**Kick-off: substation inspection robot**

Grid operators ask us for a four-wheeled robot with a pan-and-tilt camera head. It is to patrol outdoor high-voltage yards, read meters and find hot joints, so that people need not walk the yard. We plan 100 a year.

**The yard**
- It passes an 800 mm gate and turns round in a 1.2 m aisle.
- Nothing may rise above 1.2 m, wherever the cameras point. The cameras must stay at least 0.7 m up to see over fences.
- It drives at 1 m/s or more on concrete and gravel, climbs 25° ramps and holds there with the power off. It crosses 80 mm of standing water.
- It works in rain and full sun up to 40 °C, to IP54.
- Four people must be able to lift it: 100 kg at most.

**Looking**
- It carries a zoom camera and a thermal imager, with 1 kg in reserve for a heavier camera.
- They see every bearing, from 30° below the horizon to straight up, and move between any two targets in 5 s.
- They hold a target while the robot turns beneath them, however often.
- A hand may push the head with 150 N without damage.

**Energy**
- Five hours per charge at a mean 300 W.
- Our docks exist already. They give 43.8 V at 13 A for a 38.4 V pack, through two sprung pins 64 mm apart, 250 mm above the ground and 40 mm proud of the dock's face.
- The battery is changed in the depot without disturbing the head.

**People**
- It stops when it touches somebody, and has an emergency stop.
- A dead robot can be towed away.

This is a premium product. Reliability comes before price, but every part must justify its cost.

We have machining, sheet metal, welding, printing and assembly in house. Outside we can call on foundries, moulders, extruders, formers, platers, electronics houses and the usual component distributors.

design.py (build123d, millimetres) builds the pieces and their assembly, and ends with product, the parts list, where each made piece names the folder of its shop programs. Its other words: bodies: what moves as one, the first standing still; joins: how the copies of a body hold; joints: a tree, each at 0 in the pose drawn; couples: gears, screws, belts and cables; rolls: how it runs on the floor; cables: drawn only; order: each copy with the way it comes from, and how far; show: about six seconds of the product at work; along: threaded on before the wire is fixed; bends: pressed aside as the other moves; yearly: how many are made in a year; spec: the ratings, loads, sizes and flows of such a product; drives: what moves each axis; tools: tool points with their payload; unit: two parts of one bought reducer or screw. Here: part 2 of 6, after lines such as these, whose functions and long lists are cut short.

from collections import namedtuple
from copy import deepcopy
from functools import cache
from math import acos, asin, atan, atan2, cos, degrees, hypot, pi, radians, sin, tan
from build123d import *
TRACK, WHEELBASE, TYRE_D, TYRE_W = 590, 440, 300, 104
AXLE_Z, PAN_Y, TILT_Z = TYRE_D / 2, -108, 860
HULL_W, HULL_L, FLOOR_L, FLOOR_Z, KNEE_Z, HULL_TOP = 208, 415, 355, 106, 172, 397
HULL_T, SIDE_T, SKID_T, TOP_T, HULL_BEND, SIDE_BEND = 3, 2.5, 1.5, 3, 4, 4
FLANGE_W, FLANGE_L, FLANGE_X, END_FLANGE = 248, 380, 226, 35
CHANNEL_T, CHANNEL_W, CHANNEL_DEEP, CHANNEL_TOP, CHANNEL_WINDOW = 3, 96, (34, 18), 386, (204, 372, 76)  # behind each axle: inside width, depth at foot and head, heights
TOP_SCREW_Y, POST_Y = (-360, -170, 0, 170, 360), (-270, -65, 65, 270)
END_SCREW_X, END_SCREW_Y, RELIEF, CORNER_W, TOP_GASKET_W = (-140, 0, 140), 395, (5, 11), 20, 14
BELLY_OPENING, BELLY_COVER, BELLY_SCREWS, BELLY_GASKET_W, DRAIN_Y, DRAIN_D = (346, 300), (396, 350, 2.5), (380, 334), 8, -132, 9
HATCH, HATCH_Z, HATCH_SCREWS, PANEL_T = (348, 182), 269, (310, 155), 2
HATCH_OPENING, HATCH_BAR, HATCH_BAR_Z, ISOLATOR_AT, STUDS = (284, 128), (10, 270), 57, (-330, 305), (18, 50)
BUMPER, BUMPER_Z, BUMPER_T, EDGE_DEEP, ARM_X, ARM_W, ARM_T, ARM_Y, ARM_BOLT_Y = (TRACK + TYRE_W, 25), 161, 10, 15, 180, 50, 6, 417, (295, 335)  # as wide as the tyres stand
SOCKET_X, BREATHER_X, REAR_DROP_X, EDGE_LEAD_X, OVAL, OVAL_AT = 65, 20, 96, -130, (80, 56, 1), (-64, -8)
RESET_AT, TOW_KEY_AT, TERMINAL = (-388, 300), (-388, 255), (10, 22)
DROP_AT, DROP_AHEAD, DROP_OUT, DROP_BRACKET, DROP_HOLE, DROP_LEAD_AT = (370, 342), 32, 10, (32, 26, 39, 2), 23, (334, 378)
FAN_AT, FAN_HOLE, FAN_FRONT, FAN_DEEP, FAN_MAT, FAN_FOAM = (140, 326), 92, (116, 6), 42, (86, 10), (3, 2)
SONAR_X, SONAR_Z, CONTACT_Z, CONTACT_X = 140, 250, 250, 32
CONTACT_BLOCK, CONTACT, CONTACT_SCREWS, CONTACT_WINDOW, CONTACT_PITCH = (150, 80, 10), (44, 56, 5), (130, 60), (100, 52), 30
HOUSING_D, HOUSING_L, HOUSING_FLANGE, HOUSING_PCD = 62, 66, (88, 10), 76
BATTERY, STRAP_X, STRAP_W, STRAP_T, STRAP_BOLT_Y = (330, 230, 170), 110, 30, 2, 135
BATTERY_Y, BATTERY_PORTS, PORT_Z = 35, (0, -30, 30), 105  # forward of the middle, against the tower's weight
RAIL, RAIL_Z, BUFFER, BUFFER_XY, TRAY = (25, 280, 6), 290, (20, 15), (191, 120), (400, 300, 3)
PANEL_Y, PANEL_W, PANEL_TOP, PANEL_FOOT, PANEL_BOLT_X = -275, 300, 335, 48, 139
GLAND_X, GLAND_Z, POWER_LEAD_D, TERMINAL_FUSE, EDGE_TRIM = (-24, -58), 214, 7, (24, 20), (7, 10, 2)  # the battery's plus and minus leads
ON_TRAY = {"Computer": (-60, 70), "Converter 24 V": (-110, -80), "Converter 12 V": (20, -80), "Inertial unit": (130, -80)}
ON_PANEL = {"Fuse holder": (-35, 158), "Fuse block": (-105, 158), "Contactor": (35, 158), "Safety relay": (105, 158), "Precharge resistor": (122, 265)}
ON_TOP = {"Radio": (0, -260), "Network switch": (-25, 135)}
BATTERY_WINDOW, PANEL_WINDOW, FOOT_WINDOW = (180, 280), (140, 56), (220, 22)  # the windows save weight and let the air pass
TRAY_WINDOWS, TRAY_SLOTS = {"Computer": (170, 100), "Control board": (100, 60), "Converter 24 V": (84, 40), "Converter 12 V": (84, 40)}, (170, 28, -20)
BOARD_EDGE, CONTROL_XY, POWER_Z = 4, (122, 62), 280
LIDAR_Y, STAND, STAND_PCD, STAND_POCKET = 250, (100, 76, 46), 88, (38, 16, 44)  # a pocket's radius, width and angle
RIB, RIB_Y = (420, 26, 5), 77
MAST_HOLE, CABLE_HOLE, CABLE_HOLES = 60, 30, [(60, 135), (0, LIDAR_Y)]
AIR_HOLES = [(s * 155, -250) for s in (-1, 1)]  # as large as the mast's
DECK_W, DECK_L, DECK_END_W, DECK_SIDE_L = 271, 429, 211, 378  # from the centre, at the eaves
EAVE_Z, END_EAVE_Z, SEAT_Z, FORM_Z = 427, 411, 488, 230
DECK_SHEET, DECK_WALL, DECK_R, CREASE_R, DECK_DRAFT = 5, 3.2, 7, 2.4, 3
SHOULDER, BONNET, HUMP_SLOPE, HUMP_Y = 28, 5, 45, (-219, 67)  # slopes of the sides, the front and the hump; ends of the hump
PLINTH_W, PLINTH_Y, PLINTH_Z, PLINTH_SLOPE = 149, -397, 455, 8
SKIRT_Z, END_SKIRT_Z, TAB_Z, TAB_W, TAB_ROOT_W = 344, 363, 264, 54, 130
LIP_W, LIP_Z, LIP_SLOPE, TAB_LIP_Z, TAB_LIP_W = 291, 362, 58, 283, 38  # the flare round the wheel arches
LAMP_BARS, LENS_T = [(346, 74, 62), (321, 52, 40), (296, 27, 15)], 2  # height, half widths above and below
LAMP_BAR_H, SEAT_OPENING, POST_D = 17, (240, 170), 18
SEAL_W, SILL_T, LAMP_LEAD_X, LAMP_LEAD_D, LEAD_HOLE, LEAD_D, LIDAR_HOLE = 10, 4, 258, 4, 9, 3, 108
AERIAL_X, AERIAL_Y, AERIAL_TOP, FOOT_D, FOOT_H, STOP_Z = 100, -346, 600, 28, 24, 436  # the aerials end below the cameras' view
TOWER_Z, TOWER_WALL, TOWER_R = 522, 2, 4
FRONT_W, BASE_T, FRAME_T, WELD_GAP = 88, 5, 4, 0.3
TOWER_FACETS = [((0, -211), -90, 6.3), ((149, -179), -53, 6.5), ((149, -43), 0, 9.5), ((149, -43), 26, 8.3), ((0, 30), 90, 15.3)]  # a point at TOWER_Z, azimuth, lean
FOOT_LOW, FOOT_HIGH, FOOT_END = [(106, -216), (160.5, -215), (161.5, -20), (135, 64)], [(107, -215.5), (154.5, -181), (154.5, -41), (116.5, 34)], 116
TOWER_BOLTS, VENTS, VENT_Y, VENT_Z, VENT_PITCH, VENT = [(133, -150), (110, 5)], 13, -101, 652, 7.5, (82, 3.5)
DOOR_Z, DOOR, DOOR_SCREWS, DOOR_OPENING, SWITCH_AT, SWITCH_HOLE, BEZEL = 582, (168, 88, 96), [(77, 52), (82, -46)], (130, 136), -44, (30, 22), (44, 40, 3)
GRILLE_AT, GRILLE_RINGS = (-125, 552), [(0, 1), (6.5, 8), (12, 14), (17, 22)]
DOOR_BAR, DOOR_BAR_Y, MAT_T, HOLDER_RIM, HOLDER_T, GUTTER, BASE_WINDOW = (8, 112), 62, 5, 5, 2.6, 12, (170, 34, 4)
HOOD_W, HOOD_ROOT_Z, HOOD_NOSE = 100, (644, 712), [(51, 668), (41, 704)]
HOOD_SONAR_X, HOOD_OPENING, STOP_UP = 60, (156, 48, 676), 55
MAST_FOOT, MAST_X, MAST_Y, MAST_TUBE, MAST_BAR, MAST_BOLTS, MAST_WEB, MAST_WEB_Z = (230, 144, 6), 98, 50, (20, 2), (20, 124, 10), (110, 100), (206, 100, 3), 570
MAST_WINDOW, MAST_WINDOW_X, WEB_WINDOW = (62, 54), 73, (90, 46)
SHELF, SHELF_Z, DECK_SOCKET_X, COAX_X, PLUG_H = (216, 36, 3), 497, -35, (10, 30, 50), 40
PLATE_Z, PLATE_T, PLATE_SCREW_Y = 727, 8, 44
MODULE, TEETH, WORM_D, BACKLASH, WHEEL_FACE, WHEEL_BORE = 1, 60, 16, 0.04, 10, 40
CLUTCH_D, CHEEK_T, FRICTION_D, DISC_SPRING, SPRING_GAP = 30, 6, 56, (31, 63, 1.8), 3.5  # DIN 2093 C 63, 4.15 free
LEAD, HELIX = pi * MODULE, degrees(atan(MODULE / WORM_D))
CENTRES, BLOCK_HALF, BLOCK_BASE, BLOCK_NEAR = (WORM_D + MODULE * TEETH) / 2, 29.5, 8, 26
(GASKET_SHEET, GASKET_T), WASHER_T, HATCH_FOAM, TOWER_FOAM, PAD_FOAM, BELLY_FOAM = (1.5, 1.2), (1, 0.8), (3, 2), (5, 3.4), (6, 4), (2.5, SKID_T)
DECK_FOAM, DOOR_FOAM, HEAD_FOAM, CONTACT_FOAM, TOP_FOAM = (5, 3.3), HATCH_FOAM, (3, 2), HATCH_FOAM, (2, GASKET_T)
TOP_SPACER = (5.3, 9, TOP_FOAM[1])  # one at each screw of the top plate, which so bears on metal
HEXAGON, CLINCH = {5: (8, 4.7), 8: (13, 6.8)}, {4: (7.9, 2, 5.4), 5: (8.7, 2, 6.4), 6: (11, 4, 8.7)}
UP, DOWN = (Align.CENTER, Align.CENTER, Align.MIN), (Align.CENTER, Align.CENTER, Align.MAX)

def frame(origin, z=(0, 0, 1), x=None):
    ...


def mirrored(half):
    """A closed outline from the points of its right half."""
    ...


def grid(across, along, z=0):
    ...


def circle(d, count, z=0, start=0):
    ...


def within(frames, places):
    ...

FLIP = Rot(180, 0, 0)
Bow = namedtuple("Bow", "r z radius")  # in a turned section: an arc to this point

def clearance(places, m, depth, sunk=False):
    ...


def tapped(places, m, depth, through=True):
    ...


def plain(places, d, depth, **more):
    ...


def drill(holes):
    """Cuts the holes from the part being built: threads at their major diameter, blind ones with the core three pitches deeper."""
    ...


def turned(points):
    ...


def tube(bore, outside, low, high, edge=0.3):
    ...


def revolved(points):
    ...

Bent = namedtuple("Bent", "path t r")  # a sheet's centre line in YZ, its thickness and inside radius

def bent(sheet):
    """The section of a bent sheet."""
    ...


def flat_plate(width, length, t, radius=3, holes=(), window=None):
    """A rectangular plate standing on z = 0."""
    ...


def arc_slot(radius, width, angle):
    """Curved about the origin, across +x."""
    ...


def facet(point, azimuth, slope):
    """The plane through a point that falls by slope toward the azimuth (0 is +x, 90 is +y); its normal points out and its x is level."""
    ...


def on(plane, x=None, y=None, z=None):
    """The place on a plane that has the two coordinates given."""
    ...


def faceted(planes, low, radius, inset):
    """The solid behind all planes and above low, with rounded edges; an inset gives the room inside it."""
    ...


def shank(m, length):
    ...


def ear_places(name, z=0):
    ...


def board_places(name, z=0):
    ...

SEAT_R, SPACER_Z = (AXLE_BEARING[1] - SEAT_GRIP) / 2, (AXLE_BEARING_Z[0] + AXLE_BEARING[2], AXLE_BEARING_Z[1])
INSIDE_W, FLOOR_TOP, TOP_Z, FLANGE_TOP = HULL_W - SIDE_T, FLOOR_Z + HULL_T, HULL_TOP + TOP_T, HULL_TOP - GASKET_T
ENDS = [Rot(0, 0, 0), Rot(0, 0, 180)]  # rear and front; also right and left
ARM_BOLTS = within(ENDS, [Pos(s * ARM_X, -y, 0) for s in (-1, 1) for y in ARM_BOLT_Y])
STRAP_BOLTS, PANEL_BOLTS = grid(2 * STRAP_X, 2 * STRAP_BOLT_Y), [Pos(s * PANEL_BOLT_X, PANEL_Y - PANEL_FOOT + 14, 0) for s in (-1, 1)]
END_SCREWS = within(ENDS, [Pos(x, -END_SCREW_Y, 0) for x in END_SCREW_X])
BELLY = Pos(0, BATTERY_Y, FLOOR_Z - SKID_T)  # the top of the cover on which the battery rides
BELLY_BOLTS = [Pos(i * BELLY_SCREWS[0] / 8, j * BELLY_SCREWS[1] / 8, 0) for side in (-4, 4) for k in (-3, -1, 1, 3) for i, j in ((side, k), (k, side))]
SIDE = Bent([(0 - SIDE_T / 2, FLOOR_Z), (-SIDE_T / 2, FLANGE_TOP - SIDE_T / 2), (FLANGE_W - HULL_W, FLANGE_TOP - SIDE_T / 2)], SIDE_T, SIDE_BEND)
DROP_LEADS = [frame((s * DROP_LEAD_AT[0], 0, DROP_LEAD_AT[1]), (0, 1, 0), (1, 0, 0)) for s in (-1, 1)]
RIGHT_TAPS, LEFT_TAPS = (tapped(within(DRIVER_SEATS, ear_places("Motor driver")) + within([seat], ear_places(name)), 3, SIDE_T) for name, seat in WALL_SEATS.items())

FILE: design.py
def side_wall(holes):
    with BuildPart() as wall:
        extrude(bent(SIDE), FLANGE_L, both=True)
        with BuildSketch(Plane.XZ):
            Polygon(*mirrored([(FLOOR_L, FLOOR_Z), (HULL_L, KNEE_Z), (HULL_L, FLANGE_TOP), (FLANGE_L + RELIEF[0], FLANGE_TOP), (FLANGE_L + RELIEF[0], FLANGE_TOP - RELIEF[1])]), align=None)
        extrude(amount=SIDE_T)
        with BuildSketch(Plane.XZ):
            for s in (-1, 1):
                Polygon((s * FLOOR_L, FLOOR_Z), (s * HULL_L, FLOOR_Z), (s * HULL_L, KNEE_Z), align=None)
        extrude(amount=SIDE_T, mode=Mode.SUBTRACT)
        axles = [frame((s * WHEELBASE / 2, 0, AXLE_Z), (0, 1, 0), (1, 0, 0)) for s in (-1, 1)]
        flange = lambda stations: [Pos(y, FLANGE_X - HULL_W, FLANGE_TOP) for y in stations]
        drill(plain(axles, 2 * SEAT_R + 0.3, SIDE_T) + clearance(within(axles, circle(HOUSING_PCD, 6)), 6, SIDE_T)
              + plain(flange(TOP_SCREW_Y), CLINCH[5][2], SIDE_T) + clearance(flange(POST_Y), 5, SIDE_T) + plain(DROP_LEADS, LEAD_HOLE, SIDE_T) + holes)
    return wall.part


ISOLATOR_SEAT, RESET_SEAT, TOW_KEY_SEAT = (frame((-y, 0, z), (0, 1, 0), (0, 0, 1)) for y, z in (ISOLATOR_AT, RESET_AT, TOW_KEY_AT))


def make_right_wall():
    return side_wall(RIGHT_TAPS + plain([ISOLATOR_SEAT], 40.4, SIDE_T) + plain([RESET_SEAT, TOW_KEY_SEAT], 16.3, SIDE_T))


def make_left_wall():
    return side_wall(LEFT_TAPS)


CHANNEL = Bent(mirrored([((CHANNEL_W + CHANNEL_T) / 2, CHANNEL_DEEP[0]), ((CHANNEL_W + CHANNEL_T) / 2, CHANNEL_T / 2)])[::-1], CHANNEL_T, HULL_BEND)
CHANNEL_HOLES = clearance(circle(HOUSING_PCD, 6, CHANNEL_T, 90), 6, CHANNEL_T)


@cache
def make_axle_channel():
    """Welded to wall and floor, x up from the axle. Its web doubles the wall under the reducer, and its flanges lead the wheel's moment to floor and top plate:
    1 kN at a kerb gives 0.15 degrees of camber, 55 MPa beside the bearing's flange and under 40 at the welds."""
    foot, head = FLOOR_TOP - AXLE_Z, CHANNEL_TOP - AXLE_Z
    low, high, wide = CHANNEL_WINDOW
    with BuildPart() as channel:
        extrude(Pos(foot, 0, 0) * bent(CHANNEL), head - foot, dir=(1, 0, 0))
        with BuildSketch(Plane.XZ):
            Polygon((low - AXLE_Z, CHANNEL_DEEP[0]), (head, CHANNEL_DEEP[1]), (head, CHANNEL_DEEP[0]), align=None)
        extrude(amount=CHANNEL_W, both=True, mode=Mode.SUBTRACT)
        with BuildSketch():
            with Locations(((low + high) / 2 - AXLE_Z, 0)):
                RectangleRounded(high - low, wide, 15)
        extrude(amount=CHANNEL_T, mode=Mode.SUBTRACT)
        drill(plain([Pos(0, 0, CHANNEL_T)], 2 * SEAT_R + 0.3, CHANNEL_T) + CHANNEL_HOLES)
    return channel.part


BRACKET_W, BRACKET_FOOT, BRACKET_LEG, BRACKET_T = DROP_BRACKET
BRACKET = Bent([(BRACKET_T / 2, BRACKET_FOOT), (BRACKET_T / 2, 0), (BRACKET_T / 2 + BRACKET_LEG * cos(radians(DROP_OUT)), BRACKET_LEG * sin(radians(DROP_OUT)))], BRACKET_T, 2)
BRACKET_SEAT = Pos(0, BRACKET_T / 2, 0) * Rot(DROP_OUT, 0, 0) * Pos(0, DROP_HOLE, -BRACKET_T / 2) * FLIP


@cache
def make_drop_bracket():
    """Welded on at each corner, behind the skirt: its sensor looks past the bumper at the tyre's track, 360 beyond the axle; the robot stops within 240."""
    with BuildPart() as bracket:
        extrude(bent(BRACKET), BRACKET_W / 2, both=True)
        drill(plain([BRACKET_SEAT], 18.3, BRACKET_T))
    return bracket.part


@cache
def make_filter_fan():
    """Snaps into the front wall and blows inward, through its louvres and its mat."""
    (front, proud), (mat, mat_t), body, catch = FAN_FRONT, FAN_MAT, FAN_HOLE - 0.4, FAN_FOAM[1] + HULL_T + 0.05
    with BuildPart() as fan:
        add(flat_plate(front, front, proud, 4))
        with BuildSketch():
            RectangleRounded(body, body, 2)
        extrude(amount=-FAN_DEEP)
        with BuildSketch(Plane.XZ):
            Polygon(*mirrored([(body / 2, -catch - 6), (FAN_HOLE / 2 + 0.6, -catch)]), align=None)  # the catches
        extrude(amount=15, both=True)
        with GridLocations(0, 9, 1, 9):
            Box(mat - 6, 5, proud, align=UP, mode=Mode.SUBTRACT)
        Box(mat, mat, mat_t, align=DOWN, mode=Mode.SUBTRACT)
        Cylinder(mat / 2 - 1, FAN_DEEP, align=DOWN, mode=Mode.SUBTRACT)
        with Locations((0, 0, -FAN_DEEP)):
            Cylinder(17, 25, align=UP)
            Box(mat, 4, 2, align=UP)
        with PolarLocations(28, 7):
            with Locations(Location((0, 0, 14 - FAN_DEEP), (35, 0, 0))):
                Box(24, 1.2, 18)
    return fan.part


@cache
def make_fan_mat():
    with BuildPart() as mat:
        Box(FAN_MAT[0], *FAN_MAT, align=DOWN)
    return mat.part


@cache
def make_fan_gasket():
    return flat_plate(FAN_FRONT[0] - 4, FAN_FRONT[0] - 4, FAN_FOAM[0], 4, window=(FAN_HOLE + 4, FAN_HOLE + 4))


@cache
def make_corner_block():
    """Welded into a wall's bend relief: it shuts the slot and carries the top gasket round the corner."""
    with BuildPart() as block:
        with BuildSketch():
            Polygon((-SIDE_T, -RELIEF[1]), (SIDE_BEND, -RELIEF[1]), (CORNER_W, -SIDE_T), (CORNER_W, 0), (-SIDE_T, 0), align=None)
        extrude(amount=RELIEF[0])
    return block.part


def make_isolator():
    with BuildPart() as body:
        revolve(turned([(0, -40), (20, -40, 1), (20, 0), (24, 0), (24, 4, 1.5), (0, 4)]), Axis.Z)
        with GridLocations(STUDS[0], 0, 2, 1):
            Cylinder(4, STUDS[1], align=DOWN)
    return body.part


def make_isolator_knob():
    with BuildPart() as knob:
        revolve(turned([(0, 4), (18, 4), (18, 8, 1), (0, 8)]), Axis.Z)
        with BuildSketch(Plane.XY.offset(8)):
            SlotOverall(36, 9)
        extrude(amount=10)
    return knob.part


RAIL_X = INSIDE_W - RAIL[0] / 2
RAIL_HOLES = tapped([Pos(BUFFER_XY[0] - RAIL_X, s * BUFFER_XY[1], RAIL[2]) for s in (-1, 1)], 5, RAIL[2])


@cache
def make_tray_rail():
    return flat_plate(*RAIL, 1, RAIL_HOLES)


def belly_ring(width):
    return [size + 2 * width for size in BELLY_OPENING]


def make_skid_plate():
    """Its window holds the belly gasket, which the cover so can't squeeze too far."""
    with BuildPart() as plate:
        with BuildSketch():
            RectangleRounded(2 * HULL_W, 2 * FLOOR_L + 4, 5)
            with Locations((0, BATTERY_Y)):
                RectangleRounded(*belly_ring(BELLY_GASKET_W + 1), 8, mode=Mode.SUBTRACT)
        extrude(amount=SKID_T)
        drill(clearance(within([Pos(0, 0, SKID_T)], PANEL_BOLTS) + within([Pos(0, BATTERY_Y, SKID_T)], BELLY_BOLTS), 5, SKID_T) + clearance(within([Pos(0, 0, SKID_T)], ARM_BOLTS), 6, SKID_T))
    return plate.part


def make_belly_cover():
    top, t = [Pos(0, 0, BELLY_COVER[2])], BELLY_COVER[2]
    return flat_plate(*BELLY_COVER, 8, clearance(within(top, BELLY_BOLTS + STRAP_BOLTS), 5, t) + plain([Pos(0, DRAIN_Y, t)], DRAIN_D, t))


def make_belly_gasket():
    return flat_plate(*belly_ring(BELLY_GASKET_W), BELLY_FOAM[0], 8, window=BELLY_OPENING)


def make_drain_valve():
    """Its lips open outward only."""
    r, t = DRAIN_D / 2 + 0.1, BELLY_COVER[2]
    return revolved([(0, -t - 3), (2, -t - 3), (r + 2, -t - 1), (r + 2, -t), (r, -t), (r, 0), (r + 0.8, 0), (r + 0.8, 0.8), (3, 0.8), (3, -t - 1), (0, -t - 2.4)])


def make_oval_plate():
    with BuildPart() as plate:
        with BuildSketch():
            Ellipse(OVAL[0] / 2, OVAL[1] / 2)
        extrude(amount=OVAL[2])
    return plate.part


def make_hatch():
    return flat_plate(*HATCH, PANEL_T, 4, clearance(grid(*HATCH_SCREWS, PANEL_T), 4, PANEL_T))


def wall_gasket(opening, screws, t):
    """A ring of closed-cell foam round an opening, with an ear at each screw."""
    with BuildPart() as gasket:
        with BuildSketch():
            RectangleRounded(*(size + 16 for size in opening), 6)
            with GridLocations(*screws, 2, 2):
                Circle(10)
                Circle(4, mode=Mode.SUBTRACT)  # holds a spacer
            RectangleRounded(*opening, 8, mode=Mode.SUBTRACT)
        extrude(amount=t)
    return gasket.part


def make_hatch_gasket():
    return wall_gasket(HATCH_OPENING, HATCH_SCREWS, HATCH_FOAM[0])


@cache
def cover_bar(side, length):
    """Keeps a cover flat on its gasket between the screws."""
    with BuildPart() as bar:
        Box(side, side, length, align=UP)
    return bar.part


def make_hatch_bar():
    return cover_bar(*HATCH_BAR)


ARM_Z = FLOOR_Z - SKID_T - ARM_T / 2
ARM = Bent([(-ARM_BOLT_Y[0] + 14, ARM_Z), (-FLOOR_L - 9, ARM_Z), (-ARM_Y - ARM_T / 2, BUMPER_Z - 17), (-ARM_Y - ARM_T / 2, BUMPER_Z + 13)], ARM_T, ARM_T)
RAIL_SEAT = frame((0, -ARM_Y - ARM_T, BUMPER_Z), (0, -1, 0), (1, 0, 0))
BUMPER_SCREWS = [Pos(s * ARM_X, 3, BUMPER_T) for s in (-1, 1)]
ARM_HOLES = tapped([RAIL_SEAT * Pos(0, 3, 0)], 5, ARM_T)
BUMPER_HOLES = clearance(BUMPER_SCREWS, 5, BUMPER_T, True) + plain([Pos(EDGE_LEAD_X, 0, BUMPER_T)], 6, BUMPER_T)


@cache
def make_bumper_arm():
    with BuildPart() as arm:
        extrude(bent(ARM), ARM_W / 2, both=True)
        drill(clearance([Pos(0, -y, ARM_Z + ARM_T / 2) for y in ARM_BOLT_Y], 6, ARM_T) + ARM_HOLES)
    return arm.part


@cache
def make_bumper_rail():
    return flat_plate(BUMPER[0], BUMPER[1] + 1, BUMPER_T, 2, BUMPER_HOLES)


@cache
def make_safety_edge():
    with BuildPart() as edge:
        Box(*BUMPER, EDGE_DEEP, align=UP)
        fillet(edge.edges().filter_by(Axis.X).group_by(Axis.Z)[-1], 6)
        with Locations((0, 0, EDGE_DEEP / 2)):
            Box(BUMPER[0] - 10, 14, 8, mode=Mode.SUBTRACT)  # the switching chamber
    return edge.part


CONTACT_BOLTS = [Pos(0, s * CONTACT_PITCH / 2, 0) for s in (-1, 1)]
CONTACTS = [Pos(s * CONTACT_X, 0, CONTACT_BLOCK[2]) for s in (-1, 1)]
CONTACT_HOLES = clearance(within([Pos(0, 0, CONTACT[2])], CONTACT_BOLTS), 5, CONTACT[2], True) + tapped([Pos(0, 0, CONTACT[2])], 6, CONTACT[2])


def under_contacts(places, t):
    """Holes for the screws, and room for the terminal post: the current passes from metal to metal, and no plastic is in its clamp."""
    return clearance(within(places, CONTACT_BOLTS), 5, t) + plain(places, TERMINAL[0] + 2.5, t)


CONTACT_BLOCK_HOLES = clearance(grid(*CONTACT_SCREWS, CONTACT_BLOCK[2]), 4, CONTACT_BLOCK[2]) + under_contacts(CONTACTS, CONTACT_BLOCK[2])


def make_contact_block():
    return flat_plate(*CONTACT_BLOCK, 6, CONTACT_BLOCK_HOLES)


def make_contact_gasket():
    return wall_gasket(CONTACT_WINDOW, CONTACT_SCREWS, CONTACT_FOAM[0])


@cache
def make_charge_contact():
    return flat_plate(*CONTACT, 4, CONTACT_HOLES)


@cache
def make_contact_pad():
    return flat_plate(*CONTACT[:2], GASKET_SHEET, 4, under_contacts([Pos(0, 0, GASKET_SHEET)], GASKET_SHEET))


@cache
def hex_post(m, flats, length, stud):
    """Hangs from z = 0 by its stud, and is tapped at its foot."""
    with BuildPart() as post:
        with BuildSketch():
            RegularPolygon(flats / 2, 6, major_radius=False)
        extrude(amount=-length)
        Cylinder(m / 2, stud, align=UP)
        drill(tapped([Pos(0, 0, -length) * FLIP], m, 10))
    return post.part


@cache
def make_contact_lug():
    with BuildPart() as lug:
        with BuildSketch():
            Circle(6)
            Rectangle(6, 14, align=(Align.CENTER, Align.MIN))
            Circle(3.2, mode=Mode.SUBTRACT)
        extrude(amount=1)
        with Locations(frame((0, 10, 3.2), (0, 1, 0))):
            Cylinder(2.9, 12, align=UP)
    return lug.part


# ======== Battery, trays and top plate ========
BATTERY_AT = BELLY * Pos(0, 0, STRAP_T)
BATTERY_TRAY = Bent(mirrored([(BATTERY[0] / 2 + 3, 30), (BATTERY[0] / 2 + 3, STRAP_T / 2)])[::-1], STRAP_T, 2)
STRAP = Bent(mirrored([(STRAP_BOLT_Y + 10, STRAP_T / 2), (BATTERY[1] / 2 + 1.5, STRAP_T / 2), (BATTERY[1] / 2 + 1.5, BATTERY[2] + PAD_FOAM[1] + STRAP_T / 2)])[::-1], STRAP_T, 2)


BATTERY_POSTS = [frame((x, -BATTERY[1] / 2 - 10, PORT_Z), (0, -1, 0), (1, 0, 0)) for x in BATTERY_PORTS]  # plus, minus and data
BATTERY_TAPS = tapped(BATTERY_POSTS[:1], 8, 12)


def make_battery():
    with BuildPart() as battery:
        Box(*BATTERY, align=UP)
        fillet(battery.edges(), 5)
        with Locations(*BATTERY_POSTS):
            Cylinder(9, 10, align=DOWN)
        drill(BATTERY_TAPS)
    return battery.part


def make_terminal_fuse():
    """Bolted on the plus post, under its boot: no length of lead lies ahead of it."""
    d, high = TERMINAL_FUSE
    return revolved([*shank(8, 9), (4, 0), (d / 2, 0), (d / 2, high, 3), (0, high)])


def make_battery_tray():
    with BuildPart() as tray:
        extrude(bent(BATTERY_TRAY), STRAP_BOLT_Y + 12, both=True)
        with BuildSketch():
            RectangleRounded(*BATTERY_WINDOW, 15)
            with Locations((DRAIN_Y - 10, 0)):
                SlotOverall(40, 20)
        extrude(amount=STRAP_T, mode=Mode.SUBTRACT)
        drill(clearance(grid(2 * STRAP_BOLT_Y, 2 * STRAP_X, STRAP_T), 5, STRAP_T))
    return tray.part


@cache
def make_battery_strap():
    with BuildPart() as strap:
        extrude(bent(STRAP), STRAP_W / 2, both=True)
        drill(clearance([Pos(0, s * STRAP_BOLT_Y, STRAP_T) for s in (-1, 1)], 5, STRAP_T))
    return strap.part


@cache
def make_battery_pad():
    return flat_plate(STRAP_W, STRAP_W, PAD_FOAM[0])


@cache
def make_buffer():
    r, high = BUFFER[0] / 2, BUFFER[1]
    return revolved([(0, -RAIL[2]), (2.5, -RAIL[2]), (2.5, 0), (r, 0), (r, 2), (r - 1.5, high / 2), (r, high - 2), (r, high), (2.5, high), (2.5, high - 7), (0, high - 7)])


TRAY_Z = RAIL_Z + RAIL[2] + BUFFER[1]
TRAY_SEATS = {name: Pos(*xy, TRAY[2]) for name, xy in {**ON_TRAY, "Control board": CONTROL_XY}.items()}
TRAY_HOLES = tapped([TRAY_SEATS[n] * p for n in ON_TRAY for p in ear_places(n)], 3, TRAY[2]) + tapped(within([TRAY_SEATS["Control board"]], board_places("Control board")), 3, TRAY[2])
TRAY_BOLTS = grid(2 * BUFFER_XY[0], 2 * BUFFER_XY[1], TRAY[2])


def make_electronics_tray():
    with BuildPart() as tray:
        add(flat_plate(*TRAY, 5, TRAY_HOLES + clearance(TRAY_BOLTS, 5, TRAY[2])))
        for name, size in TRAY_WINDOWS.items():
            with BuildSketch(Plane(TRAY_SEATS[name])):
                RectangleRounded(*size, 10)
            extrude(amount=-TRAY[2], mode=Mode.SUBTRACT)
        with BuildSketch():
            with Locations(*[(s * (TRAY_SLOTS[0] / 2 + 10), TRAY_SLOTS[2]) for s in (-1, 1)]):
                SlotOverall(*TRAY_SLOTS[:2])
        extrude(amount=TRAY[2], mode=Mode.SUBTRACT)
    return tray.part


PANEL = Bent([(PANEL_Y - PANEL_FOOT, FLOOR_TOP + HULL_T / 2), (PANEL_Y + HULL_T / 2, FLOOR_TOP + HULL_T / 2), (PANEL_Y + HULL_T / 2, PANEL_TOP)], HULL_T, HULL_BEND)
PANEL_SEATS = {name: frame((x, PANEL_Y, z), (0, -1, 0), (1, 0, 0)) for name, (x, z) in ON_PANEL.items()} | {"Power board": frame((0, PANEL_Y, POWER_Z), (0, -1, 0), (1, 0, 0))}
GLANDS = [frame((x, PANEL_Y + HULL_T, GLAND_Z), (0, 1, 0), (1, 0, 0)) for x in GLAND_X]
PANEL_HOLES = tapped([PANEL_SEATS[n] * p for n in ON_PANEL for p in ear_places(n)], 3, HULL_T) + tapped(within([PANEL_SEATS["Power board"]], board_places("Power board")), 3, HULL_T)


def make_power_panel():
    """The battery's leads pass it in glands; all others cross its top edge, which has a trim."""
    with BuildPart() as panel:
        extrude(bent(PANEL), PANEL_W / 2, both=True)
        with BuildSketch(Plane(PANEL_SEATS["Power board"])):
            RectangleRounded(*PANEL_WINDOW, 10)
        extrude(amount=-HULL_T, mode=Mode.SUBTRACT)
        with BuildSketch(Plane.XY.offset(FLOOR_TOP)):
            with Locations((0, PANEL_Y - PANEL_FOOT / 2 - 2)):
                SlotOverall(*FOOT_WINDOW)
        extrude(amount=HULL_T, mode=Mode.SUBTRACT)
        drill(PANEL_HOLES + plain(GLANDS, 16.3, HULL_T) + clearance(within([Pos(0, 0, FLOOR_TOP + HULL_T)], PANEL_BOLTS), 5, HULL_T))
    return panel.part


def make_edge_trim():
    wide, high, back = EDGE_TRIM
    with BuildPart() as trim:
        with Locations((0, 0, back)):
            Box(PANEL_W, wide, high, align=DOWN)
        fillet(trim.edges().filter_by(Axis.X).group_by(Axis.Z)[-1], 3)
        Box(PANEL_W, HULL_T - 0.2, high, align=DOWN, mode=Mode.SUBTRACT)
    return trim.part


TOP_SEATS = {name: Pos(*xy, TOP_T) for name, xy in ON_TOP.items()}
TOP_SCREWS, POSTS = ([Pos(s * FLANGE_X, y, TOP_T) for s in (-1, 1) for y in stations] for stations in (TOP_SCREW_Y, POST_Y))
STAND_SCREWS = within([Pos(0, LIDAR_Y, 0)], circle(STAND_PCD, 4, 0, 45))
TOP_TAPS = tapped([TOP_SEATS[n] * p for n in ON_TOP for p in ear_places(n)], 3, TOP_T)


def top_outline(inset=0):
    with BuildSketch(mode=Mode.PRIVATE) as outline:
        Polygon(*mirrored([(HULL_W, -HULL_L), (FLANGE_W, -FLANGE_L), (FLANGE_W, FLANGE_L), (HULL_W, HULL_L)]), align=None)
        if inset:
            offset(amount=-inset, kind=Kind.INTERSECTION)
    return outline.sketch


def make_top_plate():
    """The hull's lid. Its few holes have raised grommets, lie within the deck's seal, and none is over a bare board."""
    with BuildPart() as plate:
        extrude(top_outline(), TOP_T, dir=(0, 0, 1))
        drill(plain([Pos(*xy, TOP_T) for xy in CABLE_HOLES], CABLE_HOLE, TOP_T) + plain([Pos(*xy, TOP_T) for xy in [(0, PAN_Y), *AIR_HOLES]], MAST_HOLE, TOP_T)
              + TOP_TAPS + clearance(TOP_SCREWS + POSTS + within([Pos(0, 0, TOP_T)], END_SCREWS), 5, TOP_T) + clearance(within(STAND_SCREWS, [FLIP]), 4, TOP_T)
              + clearance(within([Pos(0, PAN_Y, 0)], grid(*MAST_BOLTS, TOP_T)), 8, TOP_T))
    return plate.part


def make_top_gasket():
    """Closed-cell foam. It runs under the screws, and is widened at the corners to lie on the corner blocks."""
    (x0, x1), (y0, y1) = ([middle + s * TOP_GASKET_W / 2 for s in (-1, 1)] for middle in (FLANGE_X, END_SCREW_Y))
    with BuildPart() as gasket:
        with BuildSketch():
            Polygon(*mirrored([(HULL_W + 4, -y1), (x1, -FLANGE_L), (x1, FLANGE_L), (HULL_W + 4, y1)]), align=None)
            Polygon(*mirrored([(x0 - 30, -y0), (x0, 30 - y0), (x0, y0 - 30), (x0 - 30, y0)]), align=None, mode=Mode.SUBTRACT)
            with Locations(*[tuple(p.position)[:2] for p in TOP_SCREWS + POSTS + END_SCREWS]):
                Circle(TOP_SPACER[1] / 2, mode=Mode.SUBTRACT)  # holds a spacer
        extrude(amount=TOP_FOAM[0])
    return gasket.part


@cache
def make_top_rib():
    """Stands on edge beside the mast, so that the cameras settle quickly."""
    return flat_plate(*RIB, 1)


LIDAR_STAND = tube(STAND[1], STAND[0], 0, STAND[2], 0.5)
STAND_HOLES = tapped(circle(STAND_PCD, 4, STAND[2], 45) + within(circle(STAND_PCD, 4, 0, 45), [FLIP]), 4, 10, False)


def make_lidar_stand():
    with BuildPart() as stand:
        revolve(turned(LIDAR_STAND), Axis.Z)
        with BuildSketch():
            with PolarLocations(0, 4):
                add(arc_slot(*STAND_POCKET))
        extrude(amount=STAND[2], mode=Mode.SUBTRACT)
        drill(STAND_HOLES)
    return stand.part


def make_lidar_base():
    with BuildPart() as base:
        revolve(turned([(0, 0), (STAND[0] / 2 + 4, 0), (STAND[0] / 2 + 4, 4, 1), (38, 4), (38, 20), (0, 20)]), Axis.Z)
        drill(clearance(circle(STAND_PCD, 4, 4, 45), 4, 4))
    return base.part


def make_lidar_window():
    return revolved([(0, 20), (37, 20), (35, 50), (37, 50), (37, 60, 4), (0, 60)])


# ======== Deck ========
def drafted(plan):
    """The walls through a plan, taken anticlockwise at the height of the eaves."""
    return [facet((*a, EAVE_Z), degrees(atan2(a[0] - b[0], b[1] - a[1])), 90 - DECK_DRAFT) for a, b in zip(plan, plan[1:] + plan[:1])]


END_SLOPE = degrees(atan2(EAVE_Z - END_EAVE_Z, DECK_L - DECK_SIDE_L))
DECK_PLAN = mirrored([(DECK_END_W, -DECK_L), (DECK_W, -DECK_SIDE_L), (DECK_W, DECK_SIDE_L), (DECK_END_W, DECK_L)])
SKIRT_EDGE = [(TAB_W, TAB_Z), (TAB_ROOT_W, SKIRT_Z), (DECK_SIDE_L + 6, SKIRT_Z), (DECK_L - 3, END_SKIRT_Z), (DECK_L + 30, END_SKIRT_Z)]
SHOULDERS = [facet((DECK_W, 0, EAVE_Z), 0, SHOULDER), facet((-DECK_W, 0, EAVE_Z), 180, SHOULDER)]
BONNET_TOP, PLINTH_TOP = facet((0, DECK_SIDE_L, EAVE_Z), 90, BONNET), facet((0, PLINTH_Y, PLINTH_Z), -90, PLINTH_SLOPE)
SKIRT, PLINTH_END = facet((DECK_W, 0, EAVE_Z), 0, 90 - DECK_DRAFT), facet((0, PLINTH_Y, EAVE_Z), -90, 90 - DECK_DRAFT)
LENS_SEATS = [on(SKIRT, y=0, z=z) for z, *_ in LAMP_BARS]
AERIALS = [Pos(on(PLINTH_TOP, s * AERIAL_X, AERIAL_Y).position) for s in (-1, 1)]
DOME_SEAT, STOP_SEAT = on(PLINTH_TOP, 0, AERIAL_Y), on(PLINTH_END, 0, z=STOP_Z)
TOWER_SCREWS = [Pos(s * x, y, SEAT_Z) for s in (-1, 1) for x, y in TOWER_BOLTS]
DECK_HOLES = (plain(within(within(ENDS, LENS_SEATS), [Pos(0, 0, 1)]), 10, DECK_WALL + 2) + plain(within(AERIALS, [Pos(0, 0, 2)]), 16.5, DECK_WALL + 5)
              + plain([DOME_SEAT * Pos(0, 0, 1)], 12.5, DECK_WALL + 2) + plain([STOP_SEAT * Pos(0, 0, 1)], 16.25, DECK_WALL + 2) + clearance(TOWER_SCREWS, 5, DECK_WALL + 1))


@cache
def deck_form(inset):
    """The deck's skin as one solid (inset 0), or the room under it."""
    ends = [facet((0, s * DECK_L, END_EAVE_Z), s * 90, END_SLOPE) for s in (-1, 1)]
    hump = mirrored([(DECK_W - 16, HUMP_Y[0]), (DECK_W - 16, LIDAR_Y)])
    plinth = mirrored([(PLINTH_W, PLINTH_Y), (PLINTH_W, HUMP_Y[0] + 30)])
    arch = drafted([(240, -20), (LIP_W - 6, -20), (LIP_W - 6, DECK_SIDE_L - 8), (240, DECK_SIDE_L + 4)])
    chin = drafted([(240, -90), (LIP_W - 7, -90), (LIP_W - 7, 90), (240, 90)])
    with BuildPart() as lip:
        add(faceted([*arch, facet((DECK_W + 3, 0, LIP_Z), 0, LIP_SLOPE), facet((DECK_W + 7, TAB_LIP_W, TAB_LIP_Z), -20, 77)], FORM_Z, DECK_R, inset))
        add(faceted([*chin, facet((DECK_W + 7, 0, TAB_LIP_Z), 0, LIP_SLOPE)], FORM_Z, DECK_R, inset))
        mirror(about=Plane.XZ)
    with BuildPart() as body:
        add(faceted([*drafted(DECK_PLAN), *SHOULDERS, *ends, BONNET_TOP], FORM_Z, DECK_R, inset))
        add(faceted([*drafted(hump), facet((0, HUMP_Y[1], SEAT_Z), 90, HUMP_SLOPE), *SHOULDERS, Plane.XY.offset(SEAT_Z)], TOP_Z, DECK_R, inset))
        add(faceted([*drafted(plinth), PLINTH_TOP], TOP_Z, DECK_R, inset))
        with PolarLocations(0, 2):
            add(lip.part)
    return body.part


def deck_openings():
    with BuildSketch(Plane.XY.offset(SEAT_Z), mode=Mode.PRIVATE) as openings:
        with Locations((0, PAN_Y)):
            RectangleRounded(*SEAT_OPENING, 12)
        with Locations((0, LIDAR_Y)):
            Circle(LIDAR_HOLE / 2)
    return openings.sketch


def creases(body):
    """The edges at which two faces meet in a hollow."""
    faces = {}
    for face in body.faces():
        for edge in face.edges():
            faces.setdefault(edge, []).append(face.normal_at(edge @ 0.5))
    return [e for e, (a, *_, b) in ((e, n * 2) for e, n in faces.items()) if a.get_angle(b) > 3 and body.is_inside(e @ 0.5 + (a - b).normalized() * 0.3)]


def make_deck():
    with BuildPart() as deck:
        add(deck_form(0))
        fillet([e for e in creases(deck.part) if e.center().Y < HUMP_Y[0] + 20 or e.center().Z < EAVE_Z], CREASE_R)
        add(deck_form(DECK_WALL), mode=Mode.SUBTRACT)
        with BuildSketch(Plane.YZ):
            Polygon(*mirrored([(DECK_L + 30, FORM_Z - 30), *SKIRT_EDGE[::-1]]), align=None)
        extrude(amount=TRACK, both=True, mode=Mode.SUBTRACT)
        extrude(deck_openings(), EAVE_Z - SEAT_Z, mode=Mode.SUBTRACT)
        drill(DECK_HOLES)
    return deck.part


SILL_Z = TOP_Z + DECK_FOAM[1]
SKIRT_IN = (EAVE_Z - SILL_Z - SILL_T) * tan(radians(DECK_DRAFT)) - DECK_WALL  # from the plan of the eaves to the skirt's inside, at the sill
SILL_LEADS = [Pos(s * LAMP_LEAD_X, 0, SILL_T) for s in (1, -1)]


def make_deck_sill():
    """Bonded inside the skirt with a fillet all round, gauged from the tower's seat. It lies flat on the seal, and slides on it as the deck grows in the sun."""
    with BuildPart() as sill:
        with BuildSketch() as outline:
            Polygon(*DECK_PLAN, align=None)
            offset(amount=SKIRT_IN - 0.1, kind=Kind.INTERSECTION)
            Rectangle(2 * DECK_W, 2 * (DECK_L + SKIRT_IN - 0.5), mode=Mode.INTERSECT)  # clear of the low roof at both ends
            fillet(outline.vertices(), DECK_R)
            add(top_outline(SEAL_W + 1), mode=Mode.SUBTRACT)
        extrude(amount=SILL_T, dir=(0, 0, 1))
        drill(plain(SILL_LEADS, LEAD_HOLE, SILL_T))
    return sill.part


def make_deck_seal():
    """Lies wholly on the top plate; the deck's eight screws draw the sill onto it until the posts seat."""
    with BuildPart() as seal:
        with BuildSketch():
            add(top_outline())
            add(top_outline(SEAL_W), mode=Mode.SUBTRACT)
        extrude(amount=DECK_FOAM[0], dir=(0, 0, 1))
    return seal.part


def post_height(roof, y):
    return on(roof.offset(-DECK_WALL - 0.1), FLANGE_X, y).position.Z - TOP_Z


SIDE_POST, FRONT_POST = (post_height(SHOULDERS[0], 0), SHOULDER), (post_height(BONNET_TOP, POST_Y[-1]), BONNET)
POST_HOLES = plain([FLIP], 6, 11, through=False)
FOOT_HOLES = plain([Pos(0, 0, -3) * FLIP], 16.5, FOOT_H + 4)


def mitred_post(height, slope):
    """Screwed to the top plate first, and the deck is bonded onto it there; its top falls toward +x."""
    with BuildPart() as post:
        Box(POST_D, POST_D, height + POST_D, align=UP)
        split(bisect_by=facet((0, 0, height), 0, slope), keep=Keep.BOTTOM)
        drill(POST_HOLES)
    return post.part


@cache
def make_side_post():
    return mitred_post(*SIDE_POST)


@cache
def make_front_post():
    return mitred_post(*FRONT_POST)


@cache
def make_aerial_foot():
    """Levels an aerial on the sloping plinth, above the deck and below it."""
    with BuildPart() as foot:
        with Locations((0, 0, FOOT_H)):
            Cylinder(FOOT_D / 2, FOOT_H + 5, align=DOWN)
        split(bisect_by=facet((0, 0, 0), -90, PLINTH_SLOPE), keep=Keep.TOP)
        drill(FOOT_HOLES)
    return foot.part


UNDER_PLINTH = DECK_WALL / cos(radians(PLINTH_SLOPE))
AERIAL_STUD = 2 * FOOT_H + UNDER_PLINTH + 6


@cache
def make_aerial():
    tall = AERIAL_TOP - AERIALS[0].position.Z - FOOT_H - WASHER_T[1]
    steps = [(9.5, 0), (9.5, 2), (8, 4), (8, 22), (9.3, 26), (9.3, 74), (8.2, 76), (7.6, 96), (4, 108), (3.6, tall - 3)]
    return revolved([(0, -AERIAL_STUD), (8, -AERIAL_STUD), (8, 0), *steps, Bow(0, tall, -3.8)])


def make_dome_base():
    return revolved([(0, -16), (6, -16), (6, 0), (27, 0), (28, 8), (0, 8)])


def make_dome():
    return revolved([(0, 8), (28, 8), Bow(3, 33, -27), (0, 33)])


def make_stop_body():
    return revolved([(0, -32), (7.5, -32), (7.5, -12), (8, -12), (8, 0), (13, 0), (13, 12, 1.5), (6.1, 12), (6.1, 2), (0, 2)])


def make_stop_head():
    return revolved([(0, 7), (6, 7), (6, 17), (15, 17, 1), (15, 25), Bow(8, 31, -8), (0, 32)])


@cache
def lamp_lens(bar):
    _, above, below = LAMP_BARS[bar]
    with BuildPart() as lens:
        with BuildSketch() as outline:
            Polygon(*mirrored([(below, -LAMP_BAR_H / 2), (above, LAMP_BAR_H / 2)]), align=None)
            fillet(outline.vertices(), 1.5)
        extrude(amount=LENS_T)
    return lens.part


def make_upper_lens():
    return lamp_lens(0)


def make_middle_lens():
    return lamp_lens(1)


def make_lower_lens():
    return lamp_lens(2)


@cache
def make_status_lamp():
    with BuildPart() as lamp:
        Box(20, 66, 6, align=DOWN)
        with GridLocations(0, LAMP_BARS[0][0] - LAMP_BARS[1][0], 1, 3):
            Cylinder(2.5, 2, align=UP)
    return lamp.part


# ======== Tower and mast ========
TOWER_TOP = PLATE_Z - TOWER_FOAM[1]

TOWER_SIDES = [facet((s * x, y, TOWER_Z), 90 - s * (90 - azimuth), 90 - lean) for (x, y), azimuth, lean in TOWER_FACETS for s in ((1, -1) if x else (1,))]
TOWER_WRAP = [TOWER_SIDES[k] for k in (7, 6, 4, 2, 0, 1, 3, 5, 7)]  # the facets in the order of the sheet
DOOR_SEAT, FRONT_SEAT = (on(side.offset(-TOWER_WALL), 0, z=z) for side, z in ((TOWER_SIDES[0], DOOR_Z), (TOWER_SIDES[7], TOWER_Z)))
DOOR_BOLTS = [Pos(s * x, y, 0) for s in (-1, 1) for x, y in DOOR_SCREWS]
FRONT_STOP = Pos(0, STOP_UP, TOWER_WALL)  # on the tower's front, within reach over the lidar
FRAME_HOLES, BASE_HOLES = tapped(DOOR_BOLTS, 4, FRAME_T), tapped(within(TOWER_SCREWS, [Pos(0, 0, BASE_T)]), 5, BASE_T)
VENT_SEATS = [on(side, y=VENT_Y, z=VENT_Z) for side in TOWER_SIDES[3:5]]
GRILLE = on(TOWER_SIDES[2], GRILLE_AT[0], z=GRILLE_AT[1])
HOOD_PATH = [(on(TOWER_SIDES[7].offset(gap), 0, z=z).position.Y, z) for z, gap in zip(HOOD_ROOT_Z, (0.9, 0.3))]
HOOD = Bent([HOOD_PATH[0], *HOOD_NOSE, HOOD_PATH[1]], TOWER_WALL, 2)
HOOD_FACE = Vector(0, *HOOD_NOSE[1]) - Vector(0, *HOOD_NOSE[0])
HOOD_MIDDLE = frame(Vector(0, *HOOD_NOSE[0]) + HOOD_FACE / 2, (0, HOOD_FACE.Z, -HOOD_FACE.Y), (1, 0, 0)) * Pos(0, 0, TOWER_WALL / 2)  # the microphone's seat
HOOD_SONARS = [HOOD_MIDDLE * Pos(s * HOOD_SONAR_X, 0, 0) for s in (-1, 1)]


@cache
def tower_form(inset):
    return faceted(TOWER_SIDES, SEAT_Z - 10, TOWER_R, inset)


def tower_plan(z, inset=0):
    """The tower's section at a height, on z = 0."""
    return Pos(0, 0, -z) * tower_form(inset).split(Plane.XY.offset(z), Keep.BOTTOM).faces().sort_by(Axis.Z)[-1]


def door_outline(grow=0):
    high, above, below = DOOR
    with BuildSketch(mode=Mode.PRIVATE) as door:
        Polygon(*mirrored([(below + grow, -high / 2 - grow), (above + grow, high / 2 + grow)]), align=None)
        fillet(door.vertices(), 4 + grow)
    return door.sketch


def make_tower():
    """Seven facets folded from one sheet, whose cut edges are brushed round while it is flat; the front is welded in."""
    with BuildPart() as tower:
        add(tower_form(0))
        add(tower_form(TOWER_WALL), mode=Mode.SUBTRACT)
        split(bisect_by=Plane.XY.offset(TOWER_TOP), keep=Keep.BOTTOM)
        split(bisect_by=Plane.XY.offset(SEAT_Z + WELD_GAP))
        with Locations(FRONT_SEAT):
            Box(2 * FRONT_W + WELD_GAP, 600, 10, mode=Mode.SUBTRACT)
        extrude(DOOR_SEAT * door_outline(1), TOWER_WALL, mode=Mode.SUBTRACT)
        with BuildSketch(*map(Plane, VENT_SEATS)):
            with GridLocations(0, VENT_PITCH, 1, VENTS):
                SlotOverall(*VENT)
        extrude(amount=TOWER_WALL + 1, both=True, mode=Mode.SUBTRACT)
        drill(plain([GRILLE * p for r, count in GRILLE_RINGS for p in circle(2 * r, count, 1)], 2, TOWER_WALL + 2))
    return tower.part


MAT = (VENT[0] + 4, (VENTS - 1) * VENT_PITCH + VENT[1])


@cache
def make_vent_filter():
    """An open mat behind the slots, through which the cooling air leaves"""
    return flat_plate(*MAT, MAT_T, 2)


@cache
def make_vent_holder():
    """Bonded round the slots. Rain that the mat catches runs down into its gutter and out by the lowest slot; the mat is tucked in through its window"""
    with BuildPart() as holder:
        add(flat_plate(*(size + 2 * HOLDER_RIM for size in MAT), HOLDER_T + MAT_T))
        with BuildSketch(Plane.XY.offset(HOLDER_T)):
            RectangleRounded(*MAT, 2)
        extrude(amount=MAT_T, mode=Mode.SUBTRACT)
        with BuildSketch():
            with Locations((0, (GUTTER - HOLDER_RIM) / 2)):
                RectangleRounded(MAT[0] - 2 * HOLDER_RIM, MAT[1] - HOLDER_RIM - GUTTER, 4)
        extrude(amount=HOLDER_T, mode=Mode.SUBTRACT)
    return holder.part


def make_tower_front():
    up_slope = lambda z: (z - TOWER_Z) / cos(radians(TOWER_FACETS[-1][2]))
    low, high = up_slope(SEAT_Z + WELD_GAP), up_slope(TOWER_TOP - WELD_GAP)
    with BuildPart() as front:
        with BuildSketch():
            Polygon(*mirrored([(FRONT_W, low), (FRONT_W, high)]), align=None)
            with Locations((0, up_slope(HOOD_OPENING[2]))):
                RectangleRounded(*HOOD_OPENING[:2], 8, mode=Mode.SUBTRACT)
        extrude(amount=TOWER_WALL)
        drill(plain([FRONT_STOP], 16.25, TOWER_WALL))
    return front.part


def make_tower_base():
    with BuildPart() as base:
        extrude(Pos(0, 0, SEAT_Z) * tower_plan(SEAT_Z + BASE_T, TOWER_WALL + 0.2), BASE_T, dir=(0, 0, 1))
        extrude(deck_openings(), BASE_T, mode=Mode.SUBTRACT)
        with BuildSketch(Plane.XY.offset(SEAT_Z)):
            with Locations((0, BASE_WINDOW[2])):
                SlotOverall(*BASE_WINDOW[:2])
        extrude(amount=BASE_T, mode=Mode.SUBTRACT)
        drill(BASE_HOLES)
    return base.part


def make_door_frame():
    with BuildPart() as plate:
        with BuildSketch():
            add(door_outline(4))
            RectangleRounded(*DOOR_OPENING, 8, mode=Mode.SUBTRACT)
        extrude(amount=-FRAME_T)
        drill(FRAME_HOLES)
    return plate.part


def make_sensor_hood():
    with BuildPart() as hood:
        extrude(bent(HOOD), HOOD_W - TOWER_WALL, both=True)
        drill(plain(HOOD_SONARS, 18.3, TOWER_WALL) + plain([HOOD_MIDDLE], 12.3, TOWER_WALL))
    return hood.part


@cache
def make_hood_cheek():
    """In XY: forward, and height."""
    with BuildPart() as cheek:
        with BuildSketch() as outline:
            Polygon(*HOOD.path, align=None)
            fillet(outline.vertices().sort_by(Axis.X)[-2:], HOOD.r + HOOD.t / 2)
        extrude(amount=TOWER_WALL / 2, both=True)
    return cheek.part


def tower_foot(side):
    """One half of the fairing that flares the tower into the deck."""
    with BuildPart() as foot:
        for plan, z in ((FOOT_LOW, SEAT_Z), (FOOT_LOW, SEAT_Z + 1.2), (FOOT_HIGH, TOWER_Z)):
            with BuildSketch(Plane.XY.offset(z)) as outline:
                Polygon((0, plan[0][1]), *plan, (0, plan[-1][1]), align=None)
                fillet(outline.vertices().filter_by(lambda v: v.X > plan[0][0] + 1), TOWER_R)
        loft(ruled=True)
        add(tower_form(-0.15), mode=Mode.SUBTRACT)
        with Locations((0, FOOT_LOW[0][1], SEAT_Z)):
            Box(2 * FOOT_END, 40, 100, mode=Mode.SUBTRACT)  # clear of the door
        if side < 0:
            mirror(about=Plane.YZ, mode=Mode.REPLACE)
    return foot.part


def make_right_fairing():
    return tower_foot(1)


def make_left_fairing():
    return tower_foot(-1)


def make_tower_gasket():
    with BuildPart() as gasket:
        extrude(tower_plan(TOWER_TOP), TOWER_FOAM[0], dir=(0, 0, 1))
        with BuildSketch():
            add(tower_plan(TOWER_TOP))
            offset(amount=-6, kind=Kind.INTERSECTION)
        extrude(amount=TOWER_FOAM[0], mode=Mode.SUBTRACT)
    return gasket.part


def make_door():
    with BuildPart() as door:
        with BuildSketch():
            add(door_outline())
            with Locations((0, SWITCH_AT)):
                Rectangle(*SWITCH_HOLE, mode=Mode.SUBTRACT)
        extrude(amount=PANEL_T)
        drill(clearance(within(DOOR_BOLTS, [Pos(0, 0, PANEL_T)]), 4, PANEL_T))
    return door.part


def make_door_gasket():
    """Soft and narrow: 170 N close it, and the door with its bars then bows by a sixth of the squeeze."""
    with BuildPart() as gasket:
        with BuildSketch():
            RectangleRounded(*(size + 16 for size in DOOR_OPENING), 14)
            for x, y in DOOR_SCREWS:
                with Locations((0, y)):
                    SlotCenterToCenter(2 * x, 14)
            with Locations(*DOOR_BOLTS):
                Circle(4, mode=Mode.SUBTRACT)  # holds a spacer
            RectangleRounded(*DOOR_OPENING, 8, mode=Mode.SUBTRACT)
        extrude(amount=DOOR_FOAM[0])
    return gasket.part


def make_door_bar():
    return cover_bar(*DOOR_BAR)


def make_power_switch():
    wide, high = SWITCH_HOLE
    with BuildPart() as switch:
        Box(wide + 4, high + 4, 2, align=UP)
        Box(wide - 0.2, high - 0.2, 16, align=DOWN)
        with BuildSketch(Plane.XZ):
            Polygon(*mirrored([(wide / 2 - 0.1, -8), (wide / 2 + 0.5, -PANEL_T - 0.05)]), align=None)  # the catches
        extrude(amount=5, both=True)
        with Locations(Location((0, 0, 2), (0, 8, 0))):
            Box(wide - 4, high - 4, 6)
    return switch.part


def make_switch_bezel():
    with BuildPart() as bezel:
        with BuildSketch():
            RectangleRounded(*BEZEL[:2], 3)
            Rectangle(*(size + 4 for size in SWITCH_HOLE), mode=Mode.SUBTRACT)
        extrude(amount=BEZEL[2])
    return bezel.part


def make_speaker():
    return revolved([(0, -2.5), (8, -2.5), (17, -0.5), (17, 0), (20, 0), (20, -2), (11, -4), (11, -6), (0, -6)])


MAST_LEG = PLATE_Z - MAST_BAR[2] - TOP_Z - MAST_FOOT[2]
BAR_HOLES = tapped([Pos(0, s * PLATE_SCREW_Y, MAST_BAR[2]) for s in (-1, 1)], 6, MAST_BAR[2])
WEB_HOLES = tapped(board_places("Axis board", MAST_WEB[2]), 3, MAST_WEB[2])
WEB_SEAT = frame((0, PAN_Y + MAST_Y + MAST_TUBE[0] / 2 + MAST_WEB[2], MAST_WEB_Z), (0, -1, 0), (1, 0, 0))


def make_mast_foot():
    with BuildPart() as foot:
        add(flat_plate(*MAST_FOOT, 6, clearance(grid(*MAST_BOLTS, MAST_FOOT[2]), 8, MAST_FOOT[2]) + plain([Pos(0, 0, MAST_FOOT[2])], MAST_HOLE, MAST_FOOT[2])))
        with BuildSketch():
            with GridLocations(2 * MAST_WINDOW_X, 0, 2, 1):
                RectangleRounded(*MAST_WINDOW, 12)
        extrude(amount=MAST_FOOT[2], mode=Mode.SUBTRACT)
    return foot.part


LEG_HOLES = plain([frame((MAST_TUBE[0] / 2, 0, 30), (1, 0, 0))], 3, MAST_TUBE[1] + 1)  # vents the weld


@cache
def make_mast_leg():
    side, wall = MAST_TUBE
    with BuildPart() as leg:
        with BuildSketch():
            Rectangle(side, side)
            Rectangle(side - 2 * wall, side - 2 * wall, mode=Mode.SUBTRACT)
        extrude(amount=MAST_LEG)
        drill(LEG_HOLES)
    return leg.part


@cache
def make_mast_bar():
    return flat_plate(*MAST_BAR, 1, BAR_HOLES)


def make_mast_web():
    return flat_plate(*MAST_WEB, 3, WEB_HOLES, WEB_WINDOW)


SHELF_AT = Pos(0, PAN_Y - MAST_Y + (MAST_TUBE[0] + SHELF[1]) / 2, SHELF_Z)
DECK_SOCKET, COAX_SEATS = Pos(DECK_SOCKET_X, 0, SHELF[2]), [Pos(x, 0, SHELF[2]) for x in COAX_X]


def make_socket_shelf():
    """All the deck's leads are plugged in here, behind the door."""
    return flat_plate(*SHELF, 3, plain([DECK_SOCKET], 20.3, SHELF[2]) + plain(COAX_SEATS, 6.5, SHELF[2]))


def make_deck_socket():
    """M23 circular connector."""
    return revolved([(0, -14), (10, -14, 0.6), (10, 0), (14, 0), (14, 3), (11.5, 3), (11.5, 15), (0, 15)])


def make_deck_plug():
    return revolved([(11.5, 5), (13.5, 5, 0.5), (13.5, 20), (12, 22), (12, PLUG_H, 1), (0, PLUG_H), (0, 15), (11.5, 15)])


@cache
def make_coax_coupler():
    """SMA, 1/4-36."""
    return revolved([(0, -12), (3.175, -12), (3.175, 0), (5, 0), (5, 2), (3.175, 2), (3.175, 10), (0, 10)])


# ======== Worm stage: the wheel turns about z, the worm lies along x at y = CENTRES, the wall is at z = BLOCK_HALF ========
WORM_AXIS = frame((0, CENTRES, 0), (1, 0, 0), (0, 0, -1))
WHEEL_R, WHEEL_ROOT, WHEEL_TIP = (MODULE * (TEETH / 2 + k) for k in (0, -1.25, 1.5))
CHEEK_BACK, CLUTCH_SEAT = WHEEL_FACE / 2 + CHEEK_T, CLUTCH_D - 0.04
SPRING_END = -CHEEK_BACK - SPRING_GAP
CHEEK = [(CLUTCH_D / 2, 0.5, 0.3), (WHEEL_BORE / 2 - 0.03, 0.5, 0.3), (WHEEL_BORE / 2 - 0.03, WHEEL_FACE / 2), (FRICTION_D / 2, WHEEL_FACE / 2),
         (DISC_SPRING[1] / 2, (WHEEL_FACE + DISC_SPRING[1] - FRICTION_D) / 2), (DISC_SPRING[1] / 2, CHEEK_BACK), (CLUTCH_D / 2, CHEEK_BACK, 0.3)]


def tooth_gaps():
    """The involute gaps of the worm wheel, with a tooth on +x."""
    base = WHEEL_R * cos(radians(20))
    involute = lambda r: tan(acos(base / r)) - acos(base / r)
    flank = [(r, (LEAD + 2 * BACKLASH) / 4 / WHEEL_R + involute(r) - involute(WHEEL_R)) for r in (WHEEL_ROOT, WHEEL_R, WHEEL_TIP + 0.1)]
    left, right = ([(r * cos(a), s * r * sin(a)) for r, a in flank] for s in (1, -1))
    with BuildSketch(mode=Mode.PRIVATE) as gap:
        with BuildLine():
            ThreePointArc(*right)
            Line(right[2], left[2])
            ThreePointArc(*left)
            Line(left[0], right[0])
        make_face()
    return [gap.face().rotate(Axis.Z, (k + 0.5) * 360 / TEETH) for k in range(TEETH)]
